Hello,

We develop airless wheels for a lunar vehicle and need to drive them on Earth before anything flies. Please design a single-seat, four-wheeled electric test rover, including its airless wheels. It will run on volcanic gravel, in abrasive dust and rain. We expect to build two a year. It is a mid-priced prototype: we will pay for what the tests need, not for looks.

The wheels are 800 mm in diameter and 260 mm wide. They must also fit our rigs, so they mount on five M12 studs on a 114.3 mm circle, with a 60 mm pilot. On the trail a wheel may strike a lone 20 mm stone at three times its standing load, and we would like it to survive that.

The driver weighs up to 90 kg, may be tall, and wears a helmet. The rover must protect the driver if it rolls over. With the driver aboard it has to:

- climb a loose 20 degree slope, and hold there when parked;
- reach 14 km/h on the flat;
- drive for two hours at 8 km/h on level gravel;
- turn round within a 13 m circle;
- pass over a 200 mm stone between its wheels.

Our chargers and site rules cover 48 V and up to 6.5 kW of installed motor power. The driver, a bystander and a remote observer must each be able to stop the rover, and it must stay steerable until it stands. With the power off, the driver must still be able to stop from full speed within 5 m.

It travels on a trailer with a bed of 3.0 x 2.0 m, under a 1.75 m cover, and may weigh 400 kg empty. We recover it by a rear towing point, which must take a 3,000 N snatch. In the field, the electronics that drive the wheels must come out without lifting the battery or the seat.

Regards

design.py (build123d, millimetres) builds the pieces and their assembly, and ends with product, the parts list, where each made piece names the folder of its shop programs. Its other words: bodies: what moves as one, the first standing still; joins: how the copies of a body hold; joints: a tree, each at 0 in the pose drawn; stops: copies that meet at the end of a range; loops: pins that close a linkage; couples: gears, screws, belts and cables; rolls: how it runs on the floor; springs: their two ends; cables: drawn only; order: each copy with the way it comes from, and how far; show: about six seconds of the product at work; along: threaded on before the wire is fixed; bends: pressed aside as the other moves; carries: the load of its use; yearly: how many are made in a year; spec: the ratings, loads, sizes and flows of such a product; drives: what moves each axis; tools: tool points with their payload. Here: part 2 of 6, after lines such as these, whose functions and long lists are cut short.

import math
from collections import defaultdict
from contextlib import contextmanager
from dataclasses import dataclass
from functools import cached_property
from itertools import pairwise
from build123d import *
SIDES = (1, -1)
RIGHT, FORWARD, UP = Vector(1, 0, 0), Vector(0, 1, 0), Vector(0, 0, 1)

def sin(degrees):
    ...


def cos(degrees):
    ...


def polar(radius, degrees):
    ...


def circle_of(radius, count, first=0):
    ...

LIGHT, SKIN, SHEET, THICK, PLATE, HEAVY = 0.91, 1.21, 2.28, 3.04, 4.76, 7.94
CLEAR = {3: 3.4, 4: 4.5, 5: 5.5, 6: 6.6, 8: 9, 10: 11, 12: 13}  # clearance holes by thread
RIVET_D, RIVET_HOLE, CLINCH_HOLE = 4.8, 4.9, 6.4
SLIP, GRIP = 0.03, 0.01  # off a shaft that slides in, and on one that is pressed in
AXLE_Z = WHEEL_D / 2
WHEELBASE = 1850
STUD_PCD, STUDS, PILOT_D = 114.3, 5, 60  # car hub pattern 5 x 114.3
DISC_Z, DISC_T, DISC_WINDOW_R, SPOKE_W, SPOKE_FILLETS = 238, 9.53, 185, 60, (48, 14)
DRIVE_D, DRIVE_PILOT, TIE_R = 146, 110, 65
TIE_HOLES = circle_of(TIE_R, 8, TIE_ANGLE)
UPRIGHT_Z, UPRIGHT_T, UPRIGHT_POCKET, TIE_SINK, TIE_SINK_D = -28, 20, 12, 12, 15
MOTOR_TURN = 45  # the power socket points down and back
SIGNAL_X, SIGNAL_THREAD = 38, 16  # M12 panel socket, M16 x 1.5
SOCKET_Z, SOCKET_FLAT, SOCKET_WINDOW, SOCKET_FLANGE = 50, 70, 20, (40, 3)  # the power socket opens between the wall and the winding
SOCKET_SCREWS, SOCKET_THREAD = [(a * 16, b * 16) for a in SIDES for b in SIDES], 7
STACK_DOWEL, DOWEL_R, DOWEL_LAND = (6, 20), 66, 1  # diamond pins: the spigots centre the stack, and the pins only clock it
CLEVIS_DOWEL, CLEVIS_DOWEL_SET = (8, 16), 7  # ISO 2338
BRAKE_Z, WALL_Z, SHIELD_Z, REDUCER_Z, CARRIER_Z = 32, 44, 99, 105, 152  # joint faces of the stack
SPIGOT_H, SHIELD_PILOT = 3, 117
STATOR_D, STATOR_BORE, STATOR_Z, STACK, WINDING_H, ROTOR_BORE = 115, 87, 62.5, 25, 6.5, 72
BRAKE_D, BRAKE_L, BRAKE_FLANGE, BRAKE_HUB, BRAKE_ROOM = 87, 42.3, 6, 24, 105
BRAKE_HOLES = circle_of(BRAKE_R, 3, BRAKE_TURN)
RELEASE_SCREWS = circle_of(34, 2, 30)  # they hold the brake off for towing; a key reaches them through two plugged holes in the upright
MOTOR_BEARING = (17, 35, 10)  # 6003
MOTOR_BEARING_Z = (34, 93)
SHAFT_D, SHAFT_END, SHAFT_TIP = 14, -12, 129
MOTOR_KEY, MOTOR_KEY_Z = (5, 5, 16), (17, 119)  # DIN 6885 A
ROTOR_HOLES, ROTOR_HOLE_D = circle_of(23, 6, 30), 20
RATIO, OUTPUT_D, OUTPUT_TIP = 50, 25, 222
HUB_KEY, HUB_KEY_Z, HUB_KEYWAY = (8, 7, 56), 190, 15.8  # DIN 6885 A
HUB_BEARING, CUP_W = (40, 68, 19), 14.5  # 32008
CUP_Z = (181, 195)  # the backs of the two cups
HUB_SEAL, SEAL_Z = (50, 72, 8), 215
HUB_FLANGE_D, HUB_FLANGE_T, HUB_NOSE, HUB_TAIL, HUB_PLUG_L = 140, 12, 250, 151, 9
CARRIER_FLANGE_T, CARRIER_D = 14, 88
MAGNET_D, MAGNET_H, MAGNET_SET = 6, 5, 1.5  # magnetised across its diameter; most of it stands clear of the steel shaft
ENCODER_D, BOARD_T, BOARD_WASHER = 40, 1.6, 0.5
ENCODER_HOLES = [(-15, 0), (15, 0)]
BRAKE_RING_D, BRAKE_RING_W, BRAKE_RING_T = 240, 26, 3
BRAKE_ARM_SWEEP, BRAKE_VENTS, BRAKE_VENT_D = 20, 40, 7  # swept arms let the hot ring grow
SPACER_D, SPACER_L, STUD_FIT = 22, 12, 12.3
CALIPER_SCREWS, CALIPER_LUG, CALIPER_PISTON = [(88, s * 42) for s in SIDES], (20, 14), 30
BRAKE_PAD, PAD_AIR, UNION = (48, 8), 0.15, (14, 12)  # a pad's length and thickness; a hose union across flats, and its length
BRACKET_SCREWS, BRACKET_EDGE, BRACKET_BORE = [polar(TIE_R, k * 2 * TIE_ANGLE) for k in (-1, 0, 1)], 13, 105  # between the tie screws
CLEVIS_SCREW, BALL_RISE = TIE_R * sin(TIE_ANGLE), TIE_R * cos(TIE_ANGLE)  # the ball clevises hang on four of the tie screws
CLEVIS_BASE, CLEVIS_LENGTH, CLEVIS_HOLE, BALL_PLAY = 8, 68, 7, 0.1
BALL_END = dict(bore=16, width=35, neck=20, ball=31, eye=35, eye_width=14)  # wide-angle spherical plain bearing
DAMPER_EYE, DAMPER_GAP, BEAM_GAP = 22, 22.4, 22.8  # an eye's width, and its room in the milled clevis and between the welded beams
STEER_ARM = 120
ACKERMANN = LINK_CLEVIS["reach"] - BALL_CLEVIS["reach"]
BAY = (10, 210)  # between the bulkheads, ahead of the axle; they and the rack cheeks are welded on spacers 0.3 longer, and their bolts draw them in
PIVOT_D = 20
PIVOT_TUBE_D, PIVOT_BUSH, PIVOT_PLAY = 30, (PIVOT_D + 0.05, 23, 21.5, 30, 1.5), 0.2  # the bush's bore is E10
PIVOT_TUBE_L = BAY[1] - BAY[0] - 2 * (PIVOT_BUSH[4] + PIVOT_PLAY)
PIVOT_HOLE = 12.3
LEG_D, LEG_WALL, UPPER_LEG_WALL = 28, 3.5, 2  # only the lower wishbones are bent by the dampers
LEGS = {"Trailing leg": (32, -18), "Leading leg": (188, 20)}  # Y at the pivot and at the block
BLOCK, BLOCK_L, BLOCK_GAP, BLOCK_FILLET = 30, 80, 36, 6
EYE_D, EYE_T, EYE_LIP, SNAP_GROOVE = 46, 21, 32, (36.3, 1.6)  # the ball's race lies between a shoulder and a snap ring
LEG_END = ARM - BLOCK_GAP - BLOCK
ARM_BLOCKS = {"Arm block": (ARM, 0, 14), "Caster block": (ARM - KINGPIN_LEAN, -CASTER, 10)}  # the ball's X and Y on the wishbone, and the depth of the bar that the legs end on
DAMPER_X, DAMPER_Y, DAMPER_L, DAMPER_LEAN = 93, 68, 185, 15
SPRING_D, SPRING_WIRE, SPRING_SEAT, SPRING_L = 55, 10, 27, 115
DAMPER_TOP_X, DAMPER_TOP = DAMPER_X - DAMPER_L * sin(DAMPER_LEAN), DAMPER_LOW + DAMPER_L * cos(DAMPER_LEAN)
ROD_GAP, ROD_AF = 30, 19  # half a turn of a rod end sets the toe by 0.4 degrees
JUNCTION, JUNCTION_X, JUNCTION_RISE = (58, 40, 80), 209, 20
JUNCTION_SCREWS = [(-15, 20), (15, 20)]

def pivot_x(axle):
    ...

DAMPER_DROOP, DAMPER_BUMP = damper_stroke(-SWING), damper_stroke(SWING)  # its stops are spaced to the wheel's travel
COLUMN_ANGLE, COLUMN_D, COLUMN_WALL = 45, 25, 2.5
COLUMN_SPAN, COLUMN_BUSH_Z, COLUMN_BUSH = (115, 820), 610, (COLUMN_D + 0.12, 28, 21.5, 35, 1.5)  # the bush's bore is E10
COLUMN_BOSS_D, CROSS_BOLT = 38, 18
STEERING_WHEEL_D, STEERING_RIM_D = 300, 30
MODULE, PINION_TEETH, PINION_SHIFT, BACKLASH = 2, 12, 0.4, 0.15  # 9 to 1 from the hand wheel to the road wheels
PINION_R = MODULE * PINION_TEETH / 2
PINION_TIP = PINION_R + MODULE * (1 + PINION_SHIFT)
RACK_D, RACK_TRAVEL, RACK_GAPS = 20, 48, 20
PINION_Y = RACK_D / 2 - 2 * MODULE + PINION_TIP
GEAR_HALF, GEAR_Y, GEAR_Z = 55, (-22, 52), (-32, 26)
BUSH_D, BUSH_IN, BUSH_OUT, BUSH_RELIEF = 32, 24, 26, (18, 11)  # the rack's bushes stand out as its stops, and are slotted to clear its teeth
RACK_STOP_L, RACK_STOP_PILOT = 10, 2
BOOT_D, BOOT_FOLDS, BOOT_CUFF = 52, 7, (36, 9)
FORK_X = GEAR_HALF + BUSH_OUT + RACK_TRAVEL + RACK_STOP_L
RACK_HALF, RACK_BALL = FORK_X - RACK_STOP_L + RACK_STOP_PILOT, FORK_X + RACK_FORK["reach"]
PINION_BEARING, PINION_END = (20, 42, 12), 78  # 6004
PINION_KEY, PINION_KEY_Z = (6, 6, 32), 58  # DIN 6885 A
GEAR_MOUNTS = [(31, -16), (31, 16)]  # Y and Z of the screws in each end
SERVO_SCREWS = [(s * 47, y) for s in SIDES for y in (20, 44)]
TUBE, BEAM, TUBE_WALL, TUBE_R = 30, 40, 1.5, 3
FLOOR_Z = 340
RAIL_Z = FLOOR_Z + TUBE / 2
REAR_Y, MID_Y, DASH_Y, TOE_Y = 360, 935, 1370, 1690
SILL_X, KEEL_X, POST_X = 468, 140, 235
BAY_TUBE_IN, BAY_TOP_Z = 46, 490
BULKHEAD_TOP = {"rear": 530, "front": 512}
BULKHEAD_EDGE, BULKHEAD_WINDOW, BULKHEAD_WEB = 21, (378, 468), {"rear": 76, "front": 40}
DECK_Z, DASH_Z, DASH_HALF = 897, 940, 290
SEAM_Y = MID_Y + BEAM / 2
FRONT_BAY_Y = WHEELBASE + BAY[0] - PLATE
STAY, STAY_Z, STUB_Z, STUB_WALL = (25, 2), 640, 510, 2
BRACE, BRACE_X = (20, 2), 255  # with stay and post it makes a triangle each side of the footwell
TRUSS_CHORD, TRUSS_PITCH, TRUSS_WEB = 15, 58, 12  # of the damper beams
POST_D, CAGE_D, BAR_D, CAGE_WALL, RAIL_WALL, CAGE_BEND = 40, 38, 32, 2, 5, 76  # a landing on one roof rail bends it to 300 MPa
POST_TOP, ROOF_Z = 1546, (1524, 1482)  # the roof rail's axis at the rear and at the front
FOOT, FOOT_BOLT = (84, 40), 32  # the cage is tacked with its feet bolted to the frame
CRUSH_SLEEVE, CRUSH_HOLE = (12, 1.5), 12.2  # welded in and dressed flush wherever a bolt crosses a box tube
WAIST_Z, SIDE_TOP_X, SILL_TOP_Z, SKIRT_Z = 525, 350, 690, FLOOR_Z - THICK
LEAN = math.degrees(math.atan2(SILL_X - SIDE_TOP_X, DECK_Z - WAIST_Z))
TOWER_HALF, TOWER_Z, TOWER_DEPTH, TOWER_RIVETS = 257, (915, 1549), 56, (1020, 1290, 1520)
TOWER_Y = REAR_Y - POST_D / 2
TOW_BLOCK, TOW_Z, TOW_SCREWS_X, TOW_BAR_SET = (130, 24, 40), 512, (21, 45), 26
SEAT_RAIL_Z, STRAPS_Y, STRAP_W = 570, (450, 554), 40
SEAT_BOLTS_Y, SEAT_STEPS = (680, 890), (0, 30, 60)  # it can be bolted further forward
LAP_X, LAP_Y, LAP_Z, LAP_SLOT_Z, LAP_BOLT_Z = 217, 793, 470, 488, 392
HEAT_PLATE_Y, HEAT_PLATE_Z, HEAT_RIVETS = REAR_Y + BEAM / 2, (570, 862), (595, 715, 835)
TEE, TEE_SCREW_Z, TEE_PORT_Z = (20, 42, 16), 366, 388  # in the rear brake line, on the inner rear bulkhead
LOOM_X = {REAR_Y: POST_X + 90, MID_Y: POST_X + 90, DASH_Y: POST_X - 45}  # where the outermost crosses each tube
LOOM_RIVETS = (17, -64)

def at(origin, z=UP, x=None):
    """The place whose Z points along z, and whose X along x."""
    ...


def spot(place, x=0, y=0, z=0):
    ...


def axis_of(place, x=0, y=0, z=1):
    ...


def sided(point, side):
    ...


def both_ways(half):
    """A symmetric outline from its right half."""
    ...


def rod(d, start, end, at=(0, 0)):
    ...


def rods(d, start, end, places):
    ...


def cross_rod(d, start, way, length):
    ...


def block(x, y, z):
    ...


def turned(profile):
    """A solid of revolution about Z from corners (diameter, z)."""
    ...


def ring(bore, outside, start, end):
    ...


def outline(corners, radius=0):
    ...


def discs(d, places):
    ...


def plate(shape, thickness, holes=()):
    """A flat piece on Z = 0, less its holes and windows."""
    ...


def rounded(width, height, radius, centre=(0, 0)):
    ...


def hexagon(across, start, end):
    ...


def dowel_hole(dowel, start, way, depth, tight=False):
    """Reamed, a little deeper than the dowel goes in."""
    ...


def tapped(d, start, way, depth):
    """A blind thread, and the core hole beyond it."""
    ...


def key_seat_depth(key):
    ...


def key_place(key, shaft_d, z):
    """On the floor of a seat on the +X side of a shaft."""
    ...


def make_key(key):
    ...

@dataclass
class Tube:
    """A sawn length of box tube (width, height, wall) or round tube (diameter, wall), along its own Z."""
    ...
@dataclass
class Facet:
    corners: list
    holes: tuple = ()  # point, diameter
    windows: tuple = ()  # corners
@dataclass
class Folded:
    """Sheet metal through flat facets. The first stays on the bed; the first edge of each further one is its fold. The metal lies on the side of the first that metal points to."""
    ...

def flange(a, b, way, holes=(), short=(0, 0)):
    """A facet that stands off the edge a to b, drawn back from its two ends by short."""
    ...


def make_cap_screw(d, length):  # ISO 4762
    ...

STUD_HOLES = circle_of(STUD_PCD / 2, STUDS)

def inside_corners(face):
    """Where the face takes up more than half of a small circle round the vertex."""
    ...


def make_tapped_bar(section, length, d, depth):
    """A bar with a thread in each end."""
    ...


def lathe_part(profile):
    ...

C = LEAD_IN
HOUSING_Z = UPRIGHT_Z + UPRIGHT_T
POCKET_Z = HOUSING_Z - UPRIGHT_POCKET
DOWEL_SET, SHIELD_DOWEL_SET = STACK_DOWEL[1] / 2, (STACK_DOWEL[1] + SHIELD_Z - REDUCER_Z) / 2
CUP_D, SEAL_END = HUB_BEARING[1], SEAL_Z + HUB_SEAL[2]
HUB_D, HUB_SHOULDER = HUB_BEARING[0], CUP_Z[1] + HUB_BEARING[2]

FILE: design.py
HUB_NUT_Z = CUP_Z[0] - HUB_BEARING[2]
HUB_THREAD = (HUB_TAIL, HUB_NUT_Z + 2)  # M40 x 1.5
HUB_JOURNAL, HUB_JOURNAL_Z = HUB_D + 2 * GRIP, (HUB_THREAD[1] + 1, HUB_SHOULDER - C)  # m6, as the cones turn under the load; it runs out under the outer cone's corner
HUB = (
    [(HUB_D - 2, HUB_TAIL), (HUB_D, HUB_TAIL + 1), (HUB_D, HUB_THREAD[1]), *[(HUB_JOURNAL, z) for z in HUB_JOURNAL_Z], (HUB_D + 2 * C, HUB_SHOULDER),
     (HUB_SEAL[0] - 2, HUB_SHOULDER), (HUB_SEAL[0], HUB_SHOULDER + 2), (HUB_SEAL[0], DISC_Z - HUB_FLANGE_T), (HUB_FLANGE_D - 2, DISC_Z - HUB_FLANGE_T), (HUB_FLANGE_D, DISC_Z - HUB_FLANGE_T + 1),
     (HUB_FLANGE_D, DISC_Z - 1), (HUB_FLANGE_D - 2, DISC_Z), (PILOT_D - 0.2, DISC_Z), (PILOT_D - 0.2, HUB_NOSE - 1), (PILOT_D - 2.2, HUB_NOSE)],
    [(OUTPUT_D + 2 * C, HUB_TAIL), (OUTPUT_D, HUB_TAIL + C), (OUTPUT_D, DISC_Z - 8), (HUB_D, DISC_Z - 8), (HUB_D, HUB_NOSE - C), (HUB_D + 2 * C, HUB_NOSE)])
HUB_HOLES, HUB_HOLE_D = circle_of(51, STUDS, 180 / STUDS), 30


def make_hub():
    with BuildPart() as hub:
        add(lathe_part(HUB))
        add(rods(12, DISC_Z - HUB_FLANGE_T, DISC_Z, STUD_HOLES) + rods(HUB_HOLE_D, DISC_Z - HUB_FLANGE_T, DISC_Z, HUB_HOLES), mode=Mode.SUBTRACT)
        add(block((0, HUB_KEYWAY), (-HUB_KEY[0] / 2, HUB_KEY[0] / 2), (HUB_TAIL, HUB_NOSE)), mode=Mode.SUBTRACT)
    return hub.part


JOURNAL_D, ROTOR_Z = MOTOR_BEARING[0] + GRIP, (STATOR_Z - 2, STATOR_Z + STACK + 2)
TAIL_D, DRUM_D = SHAFT_D - 0.02, ROTOR_BORE - SLIP
ROTOR_SHAFT = (
    [(TAIL_D - 2 * C, SHAFT_END), (TAIL_D, SHAFT_END + C), (TAIL_D, BRAKE_Z - 2), (JOURNAL_D - 2 * C, BRAKE_Z - 2), (JOURNAL_D, BRAKE_Z - 2 + C), (JOURNAL_D, WALL_Z), (22, WALL_Z), (22, ROTOR_Z[0] - 3), (ROTOR_BORE + 4, ROTOR_Z[0] - 3),
     (ROTOR_BORE + 4, ROTOR_Z[0]), (DRUM_D, ROTOR_Z[0]), (DRUM_D, ROTOR_Z[1] - C), (DRUM_D - 2 * C, ROTOR_Z[1]), (22, ROTOR_Z[1]), (22, MOTOR_BEARING_Z[1]), (JOURNAL_D, MOTOR_BEARING_Z[1]), (JOURNAL_D, REDUCER_Z - C),
     (JOURNAL_D - 2 * C, REDUCER_Z), (TAIL_D, REDUCER_Z), (TAIL_D, SHAFT_TIP - C), (TAIL_D - 2 * C, SHAFT_TIP)], [])
MAGNET_SEAT = (MAGNET_D + 0.1, MAGNET_SET)


def make_rotor_shaft():
    with BuildPart() as shaft:
        add(lathe_part(ROTOR_SHAFT))
        add(rods(ROTOR_HOLE_D, ROTOR_Z[0] - 3, ROTOR_Z[1], ROTOR_HOLES), mode=Mode.SUBTRACT)
        add([key_place(MOTOR_KEY, SHAFT_D, z) * make_key(MOTOR_KEY) for z in MOTOR_KEY_Z], mode=Mode.SUBTRACT)
        add(rod(MAGNET_SEAT[0], SHAFT_END, SHAFT_END + MAGNET_SEAT[1]), mode=Mode.SUBTRACT)
    return shaft.part


LINK_SCREWS = [(STEER_ARM + s * CLEVIS_SCREW, 0) for s in SIDES]
CLEVIS_TIES = [p for p in TIE_HOLES if abs(p[0]) < abs(p[1])]
SUNK_TIES = [p for p in TIE_HOLES if abs(p[0]) > abs(p[1])]
UPRIGHT_DOWELS, CLEVIS_DOWELS = [polar(DOWEL_R, 90 + s * MOTOR_TURN) for s in SIDES], [(0, s * BALL_RISE) for s in SIDES]


def upright_outline():
    side, top, ear = DRIVE_D / 2 + 3, BALL_RISE + 27, STEER_ARM + CLEVIS_LENGTH / 2 + 2
    half = [(ear, 22), (side + 6, 36), (CLEVIS_LENGTH / 2 + 6, top), (-CLEVIS_LENGTH / 2 - 6, top), (-side, 36)]
    return outline(half + [(x, -y) for x, y in reversed(half)], 12)


def make_upright():
    with BuildPart() as upright:
        with BuildSketch(Plane.XY.offset(UPRIGHT_Z)):
            add(upright_outline())
        extrude(amount=UPRIGHT_T)
        add(turned([(0, POCKET_Z), (DRIVE_PILOT, POCKET_Z), (DRIVE_PILOT, HOUSING_Z - C), (DRIVE_PILOT + 2 * C, HOUSING_Z), (0, HOUSING_Z)]), mode=Mode.SUBTRACT)
        for d, places in ((CLEAR[8], TIE_HOLES), (8, LINK_SCREWS + RELEASE_SCREWS), (3, ENCODER_HOLES), (SIGNAL_THREAD, [(SIGNAL_X, 0)])):
            add(rods(d, UPRIGHT_Z, HOUSING_Z, places), mode=Mode.SUBTRACT)
        add(rods(TIE_SINK_D, UPRIGHT_Z, UPRIGHT_Z + TIE_SINK, SUNK_TIES), mode=Mode.SUBTRACT)
        add([dowel_hole(STACK_DOWEL, (*p, HOUSING_Z), -UP, DOWEL_SET) for p in UPRIGHT_DOWELS], mode=Mode.SUBTRACT)
        add([dowel_hole(CLEVIS_DOWEL, (*p, UPRIGHT_Z), UP, CLEVIS_DOWEL_SET, tight=True) for p in CLEVIS_DOWELS], mode=Mode.SUBTRACT)
    return upright.part


POWER_PLUG = dict(thread=26, nose=22, nut=(36, 10, 30), body=30, axis=42, tail=50)  # the socket's thread and height; the nut's diameter and span; the elbow
SIGNAL_PLUG = dict(thread=12, nose=14, nut=(15, 6, 19), body=14, axis=30, tail=32)


def connector_key(size):
    return block((size["thread"] / 2 - 2.5, size["thread"] / 2 - 1), (-1, 1), (size["nose"] - 4, size["nose"]))


def make_power_socket():
    side, thick = SOCKET_FLANGE
    with BuildPart() as socket:
        add([plate(rounded(side, side, 4), thick, discs(CLEAR[4], SOCKET_SCREWS)), rod(POWER_PLUG["thread"], thick, POWER_PLUG["nose"])])
        add(connector_key(POWER_PLUG), mode=Mode.SUBTRACT)
    return socket.part


def make_signal_socket():
    with BuildPart() as socket:
        add([rod(SIGNAL_THREAD, UPRIGHT_Z - POCKET_Z, 0), hexagon(19, 0, 4), rod(SIGNAL_PLUG["thread"], 4, SIGNAL_PLUG["nose"])])
        add(connector_key(SIGNAL_PLUG), mode=Mode.SUBTRACT)
    return socket.part


def make_angled_plug(size):  # on its socket's seat; the cable leaves along X
    (nut, low, high), body, top = size["nut"], size["body"], size["axis"] + size["body"] / 2 + 1
    with BuildPart() as plug:
        add(turned([(size["thread"], low), (nut, low), (nut, high), (body, high), (body, top - 1), (body - 2, top), (0, top), (0, size["nose"]), (size["thread"], size["nose"])]))
        add([cross_rod(body - 3, (0, 0, size["axis"]), RIGHT, size["tail"]), connector_key(size)])
    return plug.part


def make_encoder_board():
    return plate(discs(ENCODER_D, [(0, 0)]), BOARD_T, discs(3.2, ENCODER_HOLES))


def make_stator():
    inner, outer = STATOR_BORE + 2.6, STATOR_D - 5.6
    with BuildPart() as stator:
        add(ring(STATOR_BORE, STATOR_D, STATOR_Z, STATOR_Z + STACK))
        with Locations((0, 0, STATOR_Z + STACK / 2)), PolarLocations(STATOR_BORE / 2, 24):
            Box(2.4, 1.2, STACK, mode=Mode.SUBTRACT)  # slot mouths
        for face, way in ((STATOR_Z, -1), (STATOR_Z + STACK, 1)):  # end windings
            add(turned([(inner, face), (outer, face), (outer, face + way * (WINDING_H - 2)), (outer - 4, face + way * WINDING_H), (inner + 4, face + way * WINDING_H), (inner, face + way * (WINDING_H - 2))]))
    return stator.part


def make_rotor():
    with BuildPart() as rotor:
        add(ring(ROTOR_BORE, STATOR_BORE - 1.2, *ROTOR_Z))
        with Locations((0, 0, STATOR_Z + STACK / 2)), PolarLocations(STATOR_BORE / 2 - 0.6, 28):
            Box(7, 0.5, STACK + 4, mode=Mode.SUBTRACT)  # between the magnets
    return rotor.part


def keyed_bore(d, key, start, end):
    return [rod(d, start, end), block((0, d / 2 + key[1] - key_seat_depth(key) + 0.3), (-key[0] / 2, key[0] / 2), (start, end))]


BRAKE_DISC = (BRAKE_Z - BRAKE_FLANGE - 6, BRAKE_Z - BRAKE_FLANGE)


def make_brake_body():
    with BuildPart() as body:
        add(ring(BRAKE_HUB + 1, BRAKE_D, BRAKE_Z - BRAKE_L, BRAKE_Z))
        add(rod(BRAKE_D, BRAKE_DISC[0] - 0.1, BRAKE_DISC[1] + 0.1), mode=Mode.SUBTRACT)  # released
        add(rods(8, BRAKE_DISC[0] - 1, BRAKE_DISC[1] + 1, BRAKE_HOLES))
        add(rods(4.3, BRAKE_Z - BRAKE_L, BRAKE_Z, BRAKE_HOLES), mode=Mode.SUBTRACT)
        add([at((*p, BRAKE_Z - BRAKE_L - 1), -UP) * make_cap_screw(4, 20) for p in RELEASE_SCREWS])
    return body.part


def make_brake_disc():
    with BuildPart() as disc:
        add([rod(60, *BRAKE_DISC), rod(BRAKE_HUB, BRAKE_DISC[1] - 18, BRAKE_DISC[1])])
        add(keyed_bore(SHAFT_D, MOTOR_KEY, 0, BRAKE_Z), mode=Mode.SUBTRACT)
    return disc.part


REDUCER_ROOM = (REDUCER_Z + 8, CARRIER_Z - 8)
SUN_END = SHAFT_TIP + 2


def make_reducer_case():
    low, high = REDUCER_Z + SPIGOT_H + C, CARRIER_Z - SPIGOT_H - C
    with BuildPart() as case:
        add(turned([(DRIVE_PILOT, REDUCER_Z), (DRIVE_D, REDUCER_Z), (DRIVE_D, CARRIER_Z), (DRIVE_PILOT, CARRIER_Z), (DRIVE_PILOT, high), (OUTPUT_D + 0.1, high), (OUTPUT_D + 0.1, REDUCER_ROOM[1]),
                    (DRIVE_PILOT, REDUCER_ROOM[1]), (DRIVE_PILOT, REDUCER_ROOM[0]), (26.1, REDUCER_ROOM[0]), (26.1, low), (DRIVE_PILOT, low)]))
        add(rods(CLEAR[8], REDUCER_Z, CARRIER_Z, TIE_HOLES), mode=Mode.SUBTRACT)
        add([dowel_hole(STACK_DOWEL, (0, DOWEL_R, REDUCER_Z), UP, SHIELD_DOWEL_SET), dowel_hole(STACK_DOWEL, (0, DOWEL_R, CARRIER_Z), -UP, DOWEL_SET)], mode=Mode.SUBTRACT)
    return case.part


def make_reducer_sun():
    with BuildPart() as sun:
        add([rod(26, REDUCER_Z + SPIGOT_H + 1, SUN_END), rod(32, REDUCER_ROOM[0] + 0.1, REDUCER_ROOM[0] + 3)])
        add(keyed_bore(SHAFT_D, MOTOR_KEY, REDUCER_Z, SUN_END - 1), mode=Mode.SUBTRACT)
    return sun.part


def make_reducer_carrier():  # with the planets of both stages
    with BuildPart() as carrier:
        add(turned([(26.1, REDUCER_ROOM[0] + 3.1), (DRIVE_PILOT - 1, REDUCER_ROOM[0] + 3.1), (DRIVE_PILOT - 1, REDUCER_ROOM[1] - 0.1), (OUTPUT_D - 0.02, REDUCER_ROOM[1] - 0.1), (OUTPUT_D - 0.02, OUTPUT_TIP - 1),
                    (OUTPUT_D - 2, OUTPUT_TIP), (0, OUTPUT_TIP), (0, SUN_END + 0.1), (26.1, SUN_END + 0.1)]))
        add(key_place(HUB_KEY, OUTPUT_D, HUB_KEY_Z) * make_key(HUB_KEY), mode=Mode.SUBTRACT)
    return carrier.part


RACE = (56.5, 63.6)  # of the cup, at its back and at its mouth


def make_hub_cup():
    return turned([(RACE[0], 0), (CUP_D - 2, 0), (CUP_D, 1), (CUP_D, CUP_W), (RACE[1], CUP_W)])


def make_hub_cone():  # with its rollers and cage
    width, slope = HUB_BEARING[2], (RACE[1] - RACE[0]) / CUP_W
    return turned([(HUB_D, 0), (47, 0), (47, 2), (RACE[0] + 2 * slope - 0.08, 2), (RACE[1] - 0.08, CUP_W), (54, CUP_W + 2), (54, width), (HUB_D + 2, width), (HUB_D, width - 1)])


def make_hub_nut():  # the sizes of DIN 981 KM8
    with BuildPart() as nut:
        add(turned([(HUB_D, 0), (50, 0), (58, 2.3), (58, 9), (HUB_D, 9)]))
        with PolarLocations(29, 4):
            Box(5, 6, 20, mode=Mode.SUBTRACT)
    return nut.part


def make_hub_seal():
    bore, outside, width = HUB_SEAL
    return turned([(outside + 0.3, 0), (outside + 0.3, width), (bore + 1, width), (bore, width - 1), (bore + 2, width - 2), (bore, 2), (bore + 4, 1), (bore + 6, width - 2), (outside - 4, width - 2), (outside - 4, 0)])


def make_dust_plug(bore, depth):
    return turned([(bore - 4, -depth), (bore - 1, -depth), (bore + 0.2, 1 - depth), (bore + 0.2, 0), (bore + 6, 0), (bore + 4, 2), (0, 2), (0, 0), (bore - 4, 0)])


# ---------------------------------------------------------------- Wheel brake

BRAKE_RING_Z, PAD_R = DISC_Z - HUB_FLANGE_T - SPACER_L - BRAKE_RING_T, (BRAKE_RING_D - BRAKE_RING_W) / 2
BRACKET_Z = CARRIER_Z + CARRIER_FLANGE_T
CALIPER_Z = BRACKET_Z + HEAVY
CALIPER_INLET = (PAD_R + 6, 0)
DISC_SPACER = ([(SPACER_D, 0), (SPACER_D, SPACER_L)], [(STUD_FIT, 0), (STUD_FIT, SPACER_L)])


def make_wheel_brake_disc():
    with BuildPart() as disc:
        with BuildSketch():
            Circle(BRAKE_RING_D / 2)
            Circle(BRAKE_RING_D / 2 - BRAKE_RING_W, mode=Mode.SUBTRACT)
            stud, rim = Vector(STUD_HOLES[0]), Vector(polar(PAD_R, BRAKE_ARM_SWEEP))
            with PolarLocations(0, STUDS):
                SlotCenterPoint((stud + rim) / 2, stud, SPACER_D)
            fillet([v for v in vertices() if abs(Vector(v).length - PAD_R + BRAKE_RING_W / 2) < SLIP], 6)
            vents = [p for s in SIDES for p in circle_of(PAD_R + s * BRAKE_VENT_D / 2, BRAKE_VENTS // 2, s * 180 / BRAKE_VENTS)]
            add(discs(STUD_FIT, STUD_HOLES) + discs(BRAKE_VENT_D, vents), mode=Mode.SUBTRACT)
        extrude(amount=BRAKE_RING_T)
    return disc.part


def make_caliper_bracket():
    (inner, half), outer = BRACKET_SCREWS[-1], CALIPER_SCREWS[0][0]
    shape = rounded(outer - inner + 2 * BRACKET_EDGE, 2 * (half + BRACKET_EDGE), BRACKET_EDGE, ((outer + inner) / 2, 0))
    return plate(shape, HEAVY, discs(BRACKET_BORE, [(0, 0)]) + discs(CLEAR[8], BRACKET_SCREWS + CALIPER_SCREWS))


def make_brake_caliper():  # released, with its pads
    (lug_d, lug_t), (pad_l, pad_t), (x, half), rim = CALIPER_LUG, BRAKE_PAD, CALIPER_SCREWS[0], BRAKE_RING_D / 2
    inner, outer = BRAKE_RING_Z - PAD_AIR, BRAKE_RING_Z + BRAKE_RING_T + PAD_AIR
    with BuildPart() as caliper:
        add(Pos(0, 0, CALIPER_Z) * plate(rounded(lug_d, 2 * half + lug_d, 8, (x, 0)), lug_t, discs(8, CALIPER_SCREWS)))
        add(rod(CALIPER_PISTON + 12, CALIPER_Z, inner - pad_t, (PAD_R, 0)))
        add(Pos(0, 0, inner - pad_t - 10) * plate(rounded(42, pad_l + 14, 8, (PAD_R + 9, 0)), outer - inner + 2 * pad_t + 20))  # the bridge and its fingers
        add(block((0, rim + 3), (-pad_l, pad_l), (inner - pad_t, outer + pad_t)), mode=Mode.SUBTRACT)
        add([block((rim - BRAKE_RING_W + 1, rim - 2), (-pad_l / 2, pad_l / 2), (z, z + pad_t)) for z in (inner - pad_t, outer)])
        add(Pos(CALIPER_INLET) * hexagon(UNION[0], CALIPER_Z - UNION[1], CALIPER_Z))
        add(cross_rod(7, (PAD_R, 0, CALIPER_Z + 8), RIGHT, 36))  # bleed nipple
    return caliper.part


TEE_PORTS = {s: at((s * TEE[0] / 2, TEE_PORT_Z, TEE[2] / 2), RIGHT * s) for s in SIDES} | {0: at((0, TEE_PORT_Z, TEE[2]))}


def make_brake_tee():  # on its back; Y is the height above the ground
    width, height, depth = TEE
    with BuildPart() as tee:
        add(plate(rounded(width, height, 2, (0, (TEE_SCREW_Z + TEE_PORT_Z) / 2)), depth, discs(5, [(0, TEE_SCREW_Z)])))
        add([port * hexagon(UNION[0] - 2, 0, UNION[1]) for port in TEE_PORTS.values()])
    return tee.part


# ---------------------------------------------------------------- Suspension

def clevis_half(size):
    return size["gap"] / 2 + size["lug"]


def clevis_outline(size, feet=True):
    """The base lies on X = 0, the bolt at X = reach and Y = offset."""
    with BuildSketch() as sketch:
        add(rounded(size["reach"], size["width"], 0, (size["reach"] / 2, size["offset"])))
        add(discs(size["width"], [(size["reach"], size["offset"])]))
        if feet:
            add(rounded(CLEVIS_BASE, CLEVIS_LENGTH, 0, (CLEVIS_BASE / 2, 0)))
    return sketch.sketch


def make_clevis(size, feet=True):
    half = clevis_half(size)
    with BuildPart() as clevis:
        with BuildSketch():
            add(clevis_outline(size, feet))
        extrude(amount=half, both=True)
        add(block((size["root"], 2 * size["reach"]), (-size["width"], size["width"]), (-size["gap"] / 2, size["gap"] / 2)), mode=Mode.SUBTRACT)
        add(rod(size["bore"], -half, half, (size["reach"], size["offset"])), mode=Mode.SUBTRACT)
        for x, z in size.get("holes", ()):
            add(cross_rod(CLEVIS_HOLE, (x, -size["width"] / 2, z), FORWARD, size["width"]), mode=Mode.SUBTRACT)
        screws = [(CLEAR[8], s * CLEVIS_SCREW) for s in SIDES] if feet else [(CLEAR[10], 0)]
        add([cross_rod(d, (0, y, 0), RIGHT, CLEVIS_BASE) for d, y in screws + [(CLEVIS_DOWEL[0], 0)] * size["dowel"]], mode=Mode.SUBTRACT)
    return clevis.part


BUSH_SEAT = [(PIVOT_BUSH[1] + 2 * C, 0), (PIVOT_BUSH[1], C)]  # one bore, reamed through H7 once the wishbone is welded
PIVOT_TUBE = ([(PIVOT_TUBE_D, 0), (PIVOT_TUBE_D, PIVOT_TUBE_L)], BUSH_SEAT + [(d, PIVOT_TUBE_L - z) for d, z in reversed(BUSH_SEAT)])
SLEEVE_D, SLEEVE_L, SLEEVE_BORE = PIVOT_D - 0.05, BAY[1] - BAY[0], 12.2  # a close fit on its M12 bolt
PIVOT_SLEEVE = ([(SLEEVE_D - 2 * C, 0), (SLEEVE_D, C), (SLEEVE_D, SLEEVE_L - C), (SLEEVE_D - 2 * C, SLEEVE_L)],
                [(SLEEVE_BORE + 2 * C, 0), (SLEEVE_BORE, C), (SLEEVE_BORE, SLEEVE_L - C), (SLEEVE_BORE + 2 * C, SLEEVE_L)])


def leg(name, wall):
    """In the wishbone's frame: X outward from the pivot, Y forward from the axle."""
    inner, outer = LEGS[name]
    return Tube((LEG_D, wall), (0, inner, 0), (LEG_END, outer, 0), FORWARD, (RIGHT, RIGHT), copes=[((0, inner, 0), FORWARD, PIVOT_TUBE_D)])


EYE_SEAT, RACE_HALF = BALL_END["eye"] - 2 * GRIP, BALL_END["eye_width"] / 2


def arm_block_outline(name):
    """About the ball: the bar that the legs end on, a neck and the eye."""
    x, y, depth = ARM_BLOCKS[name]
    with BuildSketch() as sketch:
        add([rounded(depth, BLOCK_L, 0, (LEG_END - x + depth / 2, -y)), rounded(x - LEG_END, EYE_D, 0, ((LEG_END - x) / 2, 0))])
        Circle(EYE_D / 2)
        fillet(inside_corners(sketch.face()), BLOCK_FILLET)
    return sketch.sketch


def make_arm_block(name):  # the shoulder lies on top, and takes the wheel's load
    x, _, depth = ARM_BLOCKS[name]
    groove_d, groove_z = SNAP_GROOVE[0], -RACE_HALF - SNAP_GROOVE[1]
    with BuildPart() as part:
        extrude(arm_block_outline(name), amount=BLOCK / 2, both=True)
        add([block((LEG_END - x + depth, EYE_D), (-BLOCK_L, BLOCK_L), sorted((s * EYE_T / 2, s * BLOCK))) for s in SIDES], mode=Mode.SUBTRACT)
        add(turned([(0, -EYE_T / 2), (EYE_SEAT + 2 * C, -EYE_T / 2), (EYE_SEAT, C - EYE_T / 2), (EYE_SEAT, groove_z), (groove_d, groove_z), (groove_d, -RACE_HALF), (EYE_SEAT, -RACE_HALF),
                    (EYE_SEAT, RACE_HALF), (EYE_LIP, RACE_HALF), (EYE_LIP, EYE_T / 2), (0, EYE_T / 2)]), mode=Mode.SUBTRACT)
    return part.part


PAD_HOLES = [(DAMPER_X + s * CLEVIS_SCREW, DAMPER_Y) for s in SIDES]


def make_damper_pad():
    ends = (DAMPER_X - CLEVIS_LENGTH / 2 - 4, DAMPER_X + CLEVIS_LENGTH / 2 + 4)
    edge = lambda name, x, over: (x, LEGS[name][0] + (LEGS[name][1] - LEGS[name][0]) * x / LEG_END + over)
    return plate(outline([*[edge("Trailing leg", x, -5) for x in ends], *[edge("Leading leg", x, 6) for x in ends[::-1]]], 4), HEAVY, discs(8, PAD_HOLES))


def make_junction_bracket():  # about the middle of the junction box
    width, _, height = JUNCTION
    low, tip = -JUNCTION_RISE - BLOCK / 2 + 3, LEG_END + BLOCK - 3 - JUNCTION_X
    return plate(outline([(-width / 2, low), (tip, low), (tip, low + BLOCK - 6), (width / 2, height / 2 - 8), (-width / 2, height / 2 - 8)], 4), THICK, discs(CLEAR[5], JUNCTION_SCREWS))


JUNCTION_GLANDS = {"power in": (-JUNCTION[0] / 2, 12, 15), "signal in": (-JUNCTION[0] / 2, -12, 7), "power out": (-13, -JUNCTION[2] / 2, 15), "signal out": (13, -JUNCTION[2] / 2, 7)}  # X, Y and bore
JUNCTION_GLAND_H = 14


def junction_gland(name):
    x, y, bore = JUNCTION_GLANDS[name]
    return Vector(x, y, JUNCTION[1] / 2), Vector(-1, 0, 0) if name.endswith("in") else Vector(0, -1, 0), bore


def make_junction_box():  # the same from both faces, so that it serves left and right
    width, depth, height = JUNCTION
    with BuildPart() as box:
        add(plate(rounded(width, height, 5), depth))
        for z in (4, depth - 4.6):
            add(Pos(0, 0, z) * plate(rounded(width + 2, height + 2, 5), 0.6, [rounded(width - 1.6, height - 1.6, 4)]), mode=Mode.SUBTRACT)  # seams of the lids
        for name in JUNCTION_GLANDS:
            point, way, bore = junction_gland(name)
            add(at(point, way) * turned([(bore, 0), (bore + 7, 0), (bore + 7, JUNCTION_GLAND_H - 3), (bore + 3, JUNCTION_GLAND_H), (bore, JUNCTION_GLAND_H)]))
        add(rods(5, 0, depth, JUNCTION_SCREWS), mode=Mode.SUBTRACT)
    return box.part


PISTON, BUMP_STOP = (106, 114), 46  # the bump rubber is drawn as it is squeezed at the end of the stroke
CYLINDER = (BUMP_STOP + DAMPER_BUMP, SPRING_SEAT + SPRING_L + 7)


def damper_eye(z, stem):
    with BuildPart() as eye:
        add(cross_rod(DAMPER_EYE, (0, -DAMPER_EYE / 2, z), FORWARD, DAMPER_EYE))
        add(block((-8, 8), (-DAMPER_EYE / 2, DAMPER_EYE / 2), sorted((z, stem))))
        add(cross_rod(10.1, (0, -DAMPER_EYE / 2, z), FORWARD, DAMPER_EYE), mode=Mode.SUBTRACT)
    return eye.part


def make_damper_body():  # Z = 0 at the lower eye, at ride height
    floor, seat = PISTON[0] + DAMPER_DROOP, SPRING_SEAT + SPRING_L
    with BuildPart() as body:
        add(turned([(12.1, CYLINDER[0]), (28, CYLINDER[0]), (28, seat - 5), (SPRING_D - 2 * SPRING_WIRE - 1, seat - 5), (SPRING_D - 2 * SPRING_WIRE - 1, seat), (SPRING_D + 1, seat), (SPRING_D + 1, CYLINDER[1]),
                    (0, CYLINDER[1]), (0, seat - 2), (22.1, seat - 2), (22.1, floor), (12.1, floor)]))
        add(damper_eye(DAMPER_L, CYLINDER[1]))
    return body.part


def make_damper_rod():
    with BuildPart() as part:
        add(turned([(0, SPRING_SEAT - 5), (SPRING_D + 1, SPRING_SEAT - 5), (SPRING_D + 1, SPRING_SEAT), (SPRING_D - 2 * SPRING_WIRE - 1, SPRING_SEAT), (SPRING_D - 2 * SPRING_WIRE - 1, SPRING_SEAT + 5), (28, SPRING_SEAT + 5),
                    (22, BUMP_STOP), (12, BUMP_STOP), (12, PISTON[0]), (22, PISTON[0]), (22, PISTON[1]), (0, PISTON[1])]))
        add(damper_eye(0, SPRING_SEAT - 5))
    return part.part


def make_damper_spring():  # six working coils, and a closed helper spring that keeps them seated in droop; drawn as a ring
    return ring(SPRING_D - 2 * SPRING_WIRE, SPRING_D, 0, SPRING_L)


ROD_THREAD = 28


def make_track_rod(length):
    return make_tapped_bar(hexagon(ROD_AF, 0, length), length, 12, ROD_THREAD)


# ---------------------------------------------------------------- Steering

GEAR = at((0, WHEELBASE - STEER_ARM, AXLE_Z), (0, -cos(COLUMN_ANGLE), sin(COLUMN_ANGLE)), RIGHT)
COLUMN = GEAR * Pos(0, PINION_Y, 0)
RACK_PITCH, RACK_FIT, RACK_THREAD, PRESSURE_ANGLE = math.pi * MODULE, RACK_D - 0.04, 22, 20


def make_rack():
    pitch_line, flank = RACK_D / 2 - MODULE, math.tan(math.radians(PRESSURE_ANGLE))
    gap = RACK_PITCH / 4
    with BuildPart() as rack:
        add(cross_rod(RACK_FIT, (-RACK_HALF, 0, 0), RIGHT, 2 * RACK_HALF))
        with BuildSketch():
            with GridLocations(RACK_PITCH, 0, RACK_GAPS, 1):
                add(outline(both_ways([(gap - 1.25 * MODULE * flank, pitch_line - 1.25 * MODULE), (gap + 1.5 * MODULE * flank, pitch_line + 1.5 * MODULE)])))
        extrude(amount=RACK_D, both=True, mode=Mode.SUBTRACT)
        add([tapped(10, (s * RACK_HALF, 0, 0), RIGHT * -s, RACK_THREAD) for s in SIDES], mode=Mode.SUBTRACT)
    return rack.part


BUSH_FIT = BUSH_D + 0.05

RACK_BUSH = (  # Z = 0 at the housing's end
    [(BUSH_D - 2 * C, -BUSH_IN), (BUSH_FIT, 1 - BUSH_IN), (BUSH_FIT, BUSH_OUT - C), (BUSH_D - 2 * C, BUSH_OUT)],
    [(RACK_D + 2 * C, -BUSH_IN), (RACK_D + SLIP, C - BUSH_IN), (RACK_D + SLIP, BUSH_OUT - C), (RACK_D + 2 * C, BUSH_OUT)])
RACK_STOP = (  # Z = 0 under the fork, rising toward the rack
    [(BUSH_D, 0), (BUSH_D, RACK_STOP_L - C), (BUSH_D - 2 * C, RACK_STOP_L)],
    [(CLEAR[10], 0), (CLEAR[10], RACK_STOP_L - RACK_STOP_PILOT), (RACK_D + SLIP, RACK_STOP_L - RACK_STOP_PILOT), (RACK_D + SLIP, RACK_STOP_L - C), (RACK_D + 2 * C, RACK_STOP_L)])
BOOT_L, BOOT_CLIP_W = FORK_X - GEAR_HALF, 7


def make_rack_bush():
    width, reach = BUSH_RELIEF
    with BuildPart() as bush:
        add(lathe_part(RACK_BUSH))
        add(block((0, reach), (-width / 2, width / 2), (-BUSH_IN, BUSH_OUT)), mode=Mode.SUBTRACT)
    return bush.part


def make_rack_boot():  # one cuff on the bush, the other on the rack's stop; the two boots breathe through the bushes' slots
    (cuff, cuff_l), wall = BOOT_CUFF, 1.5
    folds = [(BOOT_D if k % 2 else cuff + 1, cuff_l + k * (BOOT_L - 2 * cuff_l) / BOOT_FOLDS / 2) for k in range(1, 2 * BOOT_FOLDS)]
    skin = lambda d, less: [(d, 0), (d, cuff_l), *[(fold - less, z) for fold, z in folds], (d, BOOT_L - cuff_l), (d, BOOT_L)]
    with BuildPart() as boot:
        add(lathe_part((skin(cuff, 0), skin(BUSH_D - 0.4, 2 * wall))))
        with Locations((0, 0, 1), (0, 0, BOOT_L - BOOT_CLIP_W - 1)):  # its two ear clips
            add([ring(cuff, cuff + 1.2, 0, BOOT_CLIP_W), block((-cuff / 2 - 3.5, 1 - cuff / 2), (-3, 3), (0, BOOT_CLIP_W))])
    return boot.part


PINION_D, PINION_SEAT = PINION_BEARING[0], GEAR_Z[1] - PINION_BEARING[2]  # the teeth reach from bearing to bearing
PINION_JOURNAL = PINION_D + GRIP  # k5
PINION = (
    [(PINION_D - 2 * C, -GEAR_Z[1]), (PINION_JOURNAL, -GEAR_Z[1] + C), (PINION_JOURNAL, -PINION_SEAT), (2 * PINION_TIP, -PINION_SEAT), (2 * PINION_TIP, PINION_SEAT), (PINION_JOURNAL, PINION_SEAT), (PINION_JOURNAL, GEAR_Z[1]),
     (PINION_D - 0.1, GEAR_Z[1] + 1), (PINION_D - 0.1, PINION_END - 1), (PINION_D - 2.1, PINION_END)], [])
CROSS_Z = (COLUMN_SPAN[0] + CROSS_BOLT, COLUMN_SPAN[1] - CROSS_BOLT)


def tooth_gap():
    base, root, tip = PINION_R * cos(PRESSURE_ANGLE), PINION_TIP - 2.25 * MODULE, PINION_TIP + 0.6
    width = RACK_PITCH / 2 + BACKLASH - 2 * PINION_SHIFT * MODULE * math.tan(math.radians(PRESSURE_ANGLE))
    involute = lambda r: math.degrees(math.sqrt(r * r - base * base) / base - math.acos(base / r))
    half = lambda r: math.degrees(width / 2 / PINION_R) + involute(r) - involute(PINION_R)
    radii = [base + (tip - base) * k / 5 for k in range(6)]
    with BuildSketch() as gap:
        with BuildLine():
            for s in SIDES:
                Spline(*[polar(r, s * half(r)) for r in radii])
            Polyline(polar(base, half(base)), polar(root, half(base)), polar(root, -half(base)), polar(base, -half(base)))
            Line(polar(tip, half(tip)), polar(tip, -half(tip)))
        make_face()
    return gap.sketch


def make_pinion():
    with BuildPart() as pinion:
        add(lathe_part(PINION))
        with BuildSketch():
            with PolarLocations(0, PINION_TEETH):
                add(tooth_gap())
        extrude(amount=PINION_SEAT, both=True, mode=Mode.SUBTRACT)
        add(key_place(PINION_KEY, PINION_D, PINION_KEY_Z) * make_key(PINION_KEY), mode=Mode.SUBTRACT)
    return pinion.part


GEAR_LIP_D, GEAR_PLUG_L, RACK_WAY_D = 36, 5, 21  # the press's anvil reaches the lower bearing's inner ring through the lip, which a plug then closes
GEAR_SEAT = PINION_BEARING[1] - 0.03  # N7
GEAR_TAPS = [*[(8, (s * GEAR_HALF, y, z), RIGHT * -s, 14) for s in SIDES for y, z in GEAR_MOUNTS],
             *[(6, (x, y, GEAR_Z[1]), -UP, 12) for x, y in SERVO_SCREWS]]


def make_rack_housing():
    seat = GEAR_SEAT
    with BuildPart() as housing:
        add(block((-GEAR_HALF, GEAR_HALF), GEAR_Y, GEAR_Z))
        add(Pos(0, PINION_Y, 0) * turned([(0, GEAR_Z[0]), (GEAR_LIP_D + 2 * C, GEAR_Z[0]), (GEAR_LIP_D, GEAR_Z[0] + C), (GEAR_LIP_D, -GEAR_Z[1]),
                                          (seat, -GEAR_Z[1]), (seat, GEAR_Z[1] - C), (seat + 2 * C, GEAR_Z[1]), (0, GEAR_Z[1])]), mode=Mode.SUBTRACT)
        for s in SIDES:
            add(at((s * GEAR_HALF, 0, 0), RIGHT * -s) * turned([(0, 0), (BUSH_D + 2 * C, 0), (BUSH_D, C), (BUSH_D, BUSH_IN), (RACK_WAY_D, BUSH_IN), (RACK_WAY_D, GEAR_HALF), (0, GEAR_HALF)]), mode=Mode.SUBTRACT)
        add([tapped(*tap) for tap in GEAR_TAPS], mode=Mode.SUBTRACT)
    return housing.part


def make_rack_cheek():  # X forward and Y up from the rack's axis; it reaches from the toe cross tube to the bulkhead
    rear, front = TOE_Y + BEAM / 2 - GEAR.position.Y, FRONT_BAY_Y - GEAR.position.Y
    on_gear = lambda *points: [tuple(spot(GEAR, 0, y, z) - GEAR.position)[1:] for y, z in points]
    shape = outline([(rear, -58), (front, -58), (front, 100), (front - 16, 100), *on_gear((45, 30), (21, 30), (21, -16)), (26, -32), (rear, -32)], 3)
    return plate(shape, HEAVY, discs(CLEAR[8], on_gear(*GEAR_MOUNTS)) + [rounded(48, 90, 20, (82, 10))])


SERVO_Z, SERVO_MOTOR = (GEAR_Z[1], 90), (30, 60, 176)  # the worm case's span; X, Z and far end of the motor
SERVO_W, SENSOR_END, STUB_END = 76, 110, 148  # the torque and angle sensor lies round the torsion bar, under the input stub


def make_steering_motor():
    x, z, end = SERVO_MOTOR
    with BuildPart() as case:
        add(block((-54, 54), (2, 52), (SERVO_Z[0], SERVO_Z[0] + 8)))
        add(Pos(0, PINION_Y, SERVO_Z[0]) * plate(rounded(SERVO_W, 80, 14), SERVO_Z[1] - SERVO_Z[0]))
        add(rod(56, SERVO_Z[1], SENSOR_END, (0, PINION_Y)))
        add(at((x, PINION_Y + 34, z), FORWARD) * turned([(0, 0), (44, 0), (44, 8), (64, 8), (64, end - PINION_Y - 40), (56, end - PINION_Y - 34), (0, end - PINION_Y - 34)]))
        add(Pos(0, PINION_Y, 0) * turned([(0, SERVO_Z[0]), (GEAR_LIP_D, SERVO_Z[0]), (GEAR_LIP_D, SERVO_Z[0] + 6), (32.1, SERVO_Z[0] + 6), (32.1, 48), (62, 48), (62, 72), (32.1, 72), (32.1, SENSOR_END), (0, SENSOR_END)]), mode=Mode.SUBTRACT)
        add(rods(CLEAR[6], SERVO_Z[0], SERVO_Z[0] + 8, SERVO_SCREWS), mode=Mode.SUBTRACT)
    return case.part


def make_steering_worm_wheel():  # with the torsion bar and the input stub
    stub = COLUMN_D - 2 * COLUMN_WALL - 0.4
    with BuildPart() as wheel:
        add([rod(32, SERVO_Z[0] + 6, SENSOR_END), rod(60, 48.1, 71.9), turned([(0, SENSOR_END), (stub, SENSOR_END), (stub, STUB_END - 1), (stub - 2, STUB_END), (0, STUB_END)])])
        add([*keyed_bore(PINION_D, PINION_KEY, SERVO_Z[0], PINION_END + 2), cross_rod(6, (-stub, 0, CROSS_Z[0]), RIGHT, 2 * stub)], mode=Mode.SUBTRACT)
    return wheel.part


COLUMN_TUBE = Tube((COLUMN_D, COLUMN_WALL), (0, 0, COLUMN_SPAN[0]), (0, 0, COLUMN_SPAN[1]), RIGHT, holes=[((COLUMN_D / 2, 0, z), -RIGHT, 6, COLUMN_D) for z in CROSS_Z])
BOSS_L = COLUMN_BUSH[2] - COLUMN_BUSH[4]
COLUMN_BOSS = ([(COLUMN_BOSS_D, 0), (COLUMN_BOSS_D, BOSS_L)], [(COLUMN_BUSH[1], 0), (COLUMN_BUSH[1], BOSS_L - C), (COLUMN_BUSH[1] + 2 * C, BOSS_L)])


def column_bracket():
    face, centre, up = DASH_Y - BEAM / 2, spot(COLUMN, z=COLUMN_BUSH_Z), axis_of(COLUMN, 0, 1, 0)
    knee = centre + up * ((face - centre.Y) / up.Y)
    web = [knee - RIGHT * 70, knee + RIGHT * 70, centre - up * 30 + RIGHT * 28, centre - up * 30 - RIGHT * 28]
    return Folded([Facet(web, [(centre, COLUMN_BUSH[1])]), flange(web[0], web[1], UP * (DASH_Z - 4 - knee.Z))], axis_of(COLUMN), THICK, 4)


COLLAR_D, COLLAR_W, SET_SCREW = 40, 16, (8, 8)  # DIN 705 A25


def make_column_collar():
    with BuildPart() as collar:
        add(ring(COLUMN_D + 0.15, COLLAR_D, -COLLAR_W / 2, COLLAR_W / 2))
        add(cross_rod(SET_SCREW[0], (0, 0, 0), RIGHT, COLLAR_D), mode=Mode.SUBTRACT)
    return collar.part


WHEEL_BOSS_D = 40


def make_steering_wheel():  # Z = 0 at the column's end
    radius, dish = (STEERING_WHEEL_D - STEERING_RIM_D) / 2, 22
    with BuildPart() as wheel:
        with Locations((0, 0, dish)):
            Torus(radius, STEERING_RIM_D / 2)
        add(turned([(COLUMN_D + 0.1, -2 * CROSS_BOLT), (WHEEL_BOSS_D, -2 * CROSS_BOLT), (WHEEL_BOSS_D, 0), (76, 12), (76, dish + 6), (60, dish + 12), (0, dish + 12), (0, 0), (COLUMN_D + 0.1, 0)]))
        with Locations((0, 0, dish)), Locations(*[Rot(0, 0, a) * Pos(radius / 2 + 10, 0, 0) for a in (0, 180, 270)]):
            Box(radius - 20, 34, 6)
        add(cross_rod(6, (-WHEEL_BOSS_D, 0, -CROSS_BOLT), RIGHT, 2 * WHEEL_BOSS_D), mode=Mode.SUBTRACT)
    return wheel.part


# ---------------------------------------------------------------- Frame and cage

SQUARE, FLAT = (TUBE, TUBE, TUBE_WALL), (BEAM, TUBE, TUBE_WALL)
TAPER = (SILL_X - (pivot_x("front") - BAY_TUBE_IN + TUBE / 2)) / (FRONT_BAY_Y - SEAM_Y)
TAPER_NORMAL = Vector(1, TAPER, 0).normalized()
TAPER_TUBE = TUBE / TAPER_NORMAL.X  # a slanted rail's width along X
LEAN_NORMAL = Vector(cos(LEAN), 0, sin(LEAN))


def flank_x(y):
    return SILL_X - TAPER * max(y - SEAM_Y, 0)


def lean_x(z):
    return SILL_X - (z - WAIST_Z) * math.tan(math.radians(LEAN))


FLOOR_RIVETS = {REAR_Y: (60, 200, 330, 440), MID_Y: (60, 200, 330, 440), DASH_Y: (60, 180, 290), TOE_Y: (50, 140)}
KEEL_RIVETS = (470, 590, 710, 830)


def loom_rivets(y):
    return [(s * (LOOM_X[y] + x), y) for s in SIDES for x in LOOM_RIVETS if y in LOOM_X]


def floor_cross(y, half, slanted=False):
    holes = [((s * x, y, FLOOR_Z), UP, RIVET_HOLE, TUBE_WALL + 2) for x in FLOOR_RIVETS[y] for s in SIDES]
    holes += [((x, y, FLOOR_Z + TUBE), -UP, RIVET_HOLE, TUBE_WALL + 2) for x, _ in loom_rivets(y)]
    return Tube(FLAT, (-half, y, RAIL_Z), (half, y, RAIL_Z), FORWARD, (sided(TAPER_NORMAL, -1), TAPER_NORMAL) if slanted else (None, None), holes)


def floor_rail(bolts=()):
    holes = [((0, y, FLOOR_Z), UP, RIVET_HOLE, TUBE_WALL + 2) for y in KEEL_RIVETS] + [((0, y, FLOOR_Z), UP, CRUSH_HOLE, TUBE) for y in bolts]
    return Tube(SQUARE, (0, REAR_Y + BEAM / 2, RAIL_Z), (0, MID_Y - BEAM / 2, RAIL_Z), RIGHT, holes=holes)


def slanted_rail(start, end):
    return Tube(SQUARE, *[(flank_x(y) - TAPER_TUBE / 2, y, RAIL_Z) for y in (start, end)], RIGHT, (FORWARD, FORWARD))


def foot_bolts(y, z):
    return [Vector(s * POST_X + k * FOOT_BOLT, y, z) for s in SIDES for k in SIDES]


def cage_beam(y, top, half, faces=(None, None)):
    return Tube((TUBE, BEAM, TUBE_WALL), (-half, y, top - TUBE / 2), (half, y, top - TUBE / 2), UP, faces, [(p, -UP, CRUSH_HOLE, TUBE) for p in foot_bolts(y, top)])


def post(y, top, holes=()):
    return Tube(FLAT, (POST_X, y, FLOOR_Z + TUBE), (POST_X, y, top - TUBE), FORWARD, holes=holes)


STAY_ENDS = (POST_X, DASH_Y + BEAM / 2, STAY_Z), (pivot_x("front") - BAY_TUBE_IN, FRONT_BAY_Y, BAY_TOP_Z)


def brace(side):
    """Its axis meets the stay's on the bulkhead, so that neither is bent."""
    top, node = (sided(end, side) for end in STAY_ENDS)
    return Tube(BRACE, (side * BRACE_X, top.Y, RAIL_Z), node, FORWARD, (FORWARD, None), copes=[(node, (node - top).normalized(), STAY[0])])


SEAT_CORNER, SEAT_MITRE = (POST_X, MID_Y, SEAT_RAIL_Z - TUBE / 2), Vector(0, 1, -1)
TUBES = {
    "Cross tube": floor_cross(REAR_Y, SILL_X),
    "Dash cross tube": floor_cross(DASH_Y, flank_x(DASH_Y), True),
    "Toe cross tube": floor_cross(TOE_Y, flank_x(TOE_Y) - TAPER_TUBE, True),
    "Floor rail": floor_rail(),
    "Keel rail": floor_rail(SEAT_BOLTS_Y),
    "Sill rail": slanted_rail(SEAM_Y, DASH_Y - BEAM / 2),
    "Footwell rail": slanted_rail(DASH_Y + BEAM / 2, FRONT_BAY_Y),
    "Bay tube": Tube(SQUARE, (0, BAY[0], 0), (0, BAY[1], 0), RIGHT),
    "Rear stub": Tube((TUBE, TUBE, STUB_WALL), (0, BAY[1] + PLATE, 0), (0, REAR_Y - BEAM / 2, 0), RIGHT),
    "Rear frame post": post(REAR_Y, DECK_Z, [((POST_X, HEAT_PLATE_Y, z), -FORWARD, RIVET_HOLE, TUBE_WALL + 2) for z in HEAT_RIVETS]),
    "Front frame post": post(DASH_Y, DASH_Z),
    "Deck beam": cage_beam(REAR_Y, DECK_Z, lean_x(DECK_Z - TUBE / 2), (sided(LEAN_NORMAL, -1), LEAN_NORMAL)),
    "Dash beam": cage_beam(DASH_Y, DASH_Z, DASH_HALF),
    "Front stay": Tube(STAY, *STAY_ENDS, FORWARD, (FORWARD, FORWARD)),
    "Front brace right": brace(1),
    "Front brace left": brace(-1),
    "Belt beam": Tube(SQUARE, (KEEL_X + TUBE / 2, LAP_Y, RAIL_Z), (SILL_X - TUBE, LAP_Y, RAIL_Z), FORWARD),
    "Seat rail": Tube(SQUARE, (POST_X, REAR_Y + BEAM / 2, SEAT_CORNER[2]), SEAT_CORNER, UP, (None, SEAT_MITRE), [((POST_X, y, SEAT_RAIL_Z), -UP, CRUSH_HOLE, TUBE) for y in STRAPS_Y]),
    "Knee rail": Tube(SQUARE, (POST_X, MID_Y + TUBE / 2, SEAT_RAIL_Z - 20), (POST_X, DASH_Y - BEAM / 2, STAY_Z), UP, (FORWARD, FORWARD)),  # carries the top chord across the cockpit
    "Crush sleeve": Tube(CRUSH_SLEEVE, (0, 0, -TUBE), (0, 0, 0), RIGHT),
    "Seat leg": Tube(SQUARE, (POST_X, MID_Y, FLOOR_Z + TUBE), SEAT_CORNER, FORWARD, (None, SEAT_MITRE)),
    "Cage post": Tube((POST_D, CAGE_WALL), (POST_X, REAR_Y, DECK_Z + PLATE), (POST_X, REAR_Y, POST_TOP), FORWARD, holes=[((POST_X, TOWER_Y, z), FORWARD, RIVET_HOLE, CAGE_WALL + 2) for z in TOWER_RIVETS]),
    "Cage rear bar": Tube((BAR_D, CAGE_WALL), (-POST_X, 0, 0), (POST_X, 0, 0), FORWARD, copes=[((s * POST_X, 0, 0), UP, POST_D) for s in SIDES]),
    "Cage roof bar": Tube((BAR_D, CAGE_WALL), (-POST_X, 0, 0), (POST_X, 0, 0), UP, copes=[((s * POST_X, 0, 0), FORWARD, CAGE_D) for s in SIDES]),
    "Trailing leg": leg("Trailing leg", LEG_WALL),
    "Leading leg": leg("Leading leg", LEG_WALL),
    "Upper trailing leg": leg("Trailing leg", UPPER_LEG_WALL),
    "Upper leading leg": leg("Leading leg", UPPER_LEG_WALL),
    "Steering column": COLUMN_TUBE,
}
ROOF_SLOPE = math.degrees(math.atan2(ROOF_Z[0] - ROOF_Z[1], DASH_Y - REAR_Y))
RAIL_FOOT, RAIL_SHORT = DASH_Z + PLATE, 9  # the notched end stops short of the post's axis
RAIL_CORNERS = [(0, 0, 0), (0, 0, ROOF_Z[1] - RAIL_FOOT), (0, REAR_Y - DASH_Y, ROOF_Z[0] - RAIL_FOOT)]


def make_cage_rail():  # front pillar and roof rail in one, from the pillar's foot
    with BuildPart() as rail:
        foot, knee, end = map(Vector, RAIL_CORNERS)
        with BuildLine() as path:
            FilletPolyline(foot, knee, end + (knee - end).normalized() * RAIL_SHORT, radius=CAGE_BEND)
        with BuildSketch():
            Circle(CAGE_D / 2)
            Circle(CAGE_D / 2 - RAIL_WALL, mode=Mode.SUBTRACT)
        sweep(path=path.line)
        add(rod(POST_D, 0, 2 * RAIL_CORNERS[2][2], RAIL_CORNERS[2][:2]), mode=Mode.SUBTRACT)
    return rail.part


def make_cage_foot():
    return plate(rounded(*FOOT, 8), PLATE, discs(CLEAR[8], [(s * FOOT_BOLT, 0) for s in SIDES]) + discs(10, [(0, 0)]))  # the middle hole vents the tube


def toe_screws():
    return [(s * (pivot_x("rear") - ACKERMANN) + k * CLEVIS_SCREW, AXLE_Z) for s in SIDES for k in SIDES]


TOW_SCREWS = [(s * x, TOW_Z) for x in TOW_SCREWS_X for s in SIDES]


def make_bulkhead(axle):  # Y is the height above the ground
    x, top, (low, high) = pivot_x(axle), BULKHEAD_TOP[axle], BULKHEAD_WINDOW
    edge, bottom = x + BULKHEAD_EDGE, AXLE_Z - BALL_RISE - BULKHEAD_EDGE
    shoulder = [(edge, top)] if axle == "rear" else [(edge, top - 34), (edge - 34, top)]
    shape = outline(both_ways([(x - 70, FLOOR_Z - 4), (x - 30, bottom), (edge, bottom), *shoulder]), 8)
    holes = discs(PIVOT_HOLE, [(s * x, AXLE_Z + k * BALL_RISE) for s in SIDES for k in SIDES]) + [rounded(2 * (x - BULKHEAD_WEB[axle]), high - low, 20, (0, (low + high) / 2))]
    return plate(shape, PLATE, holes + (discs(CLEAR[8], toe_screws() + TOW_SCREWS) + discs(CLEAR[5], [(0, TEE_SCREW_Z)]) if axle == "rear" else []))


def make_damper_beam(axle):
    x, low, top = pivot_x(axle), BAY_TOP_Z + TUBE / 2, DAMPER_TOP + 15
    tip, bays = x + DAMPER_TOP_X + 16, int((x - BAY_TUBE_IN) // TRUSS_PITCH) - 1
    shape = outline(both_ways([(x + 6, low), (x + 16, DAMPER_TOP - 34), (tip, DAMPER_TOP - 20), (tip, top)]), 10)
    half, chords, windows = TRUSS_PITCH - TRUSS_WEB, (low + TRUSS_CHORD, top - TRUSS_CHORD), []
    for k in range(-bays, bays + 1):
        middle, (base, apex) = k * TRUSS_PITCH, chords[::1 if (k + bays) % 2 else -1]
        windows.append(outline([(middle - half, base), (middle + half, base), (middle, apex)], 5))
    return plate(shape, PLATE, discs(10.2, [(s * (x + DAMPER_TOP_X), DAMPER_TOP) for s in SIDES]) + windows)
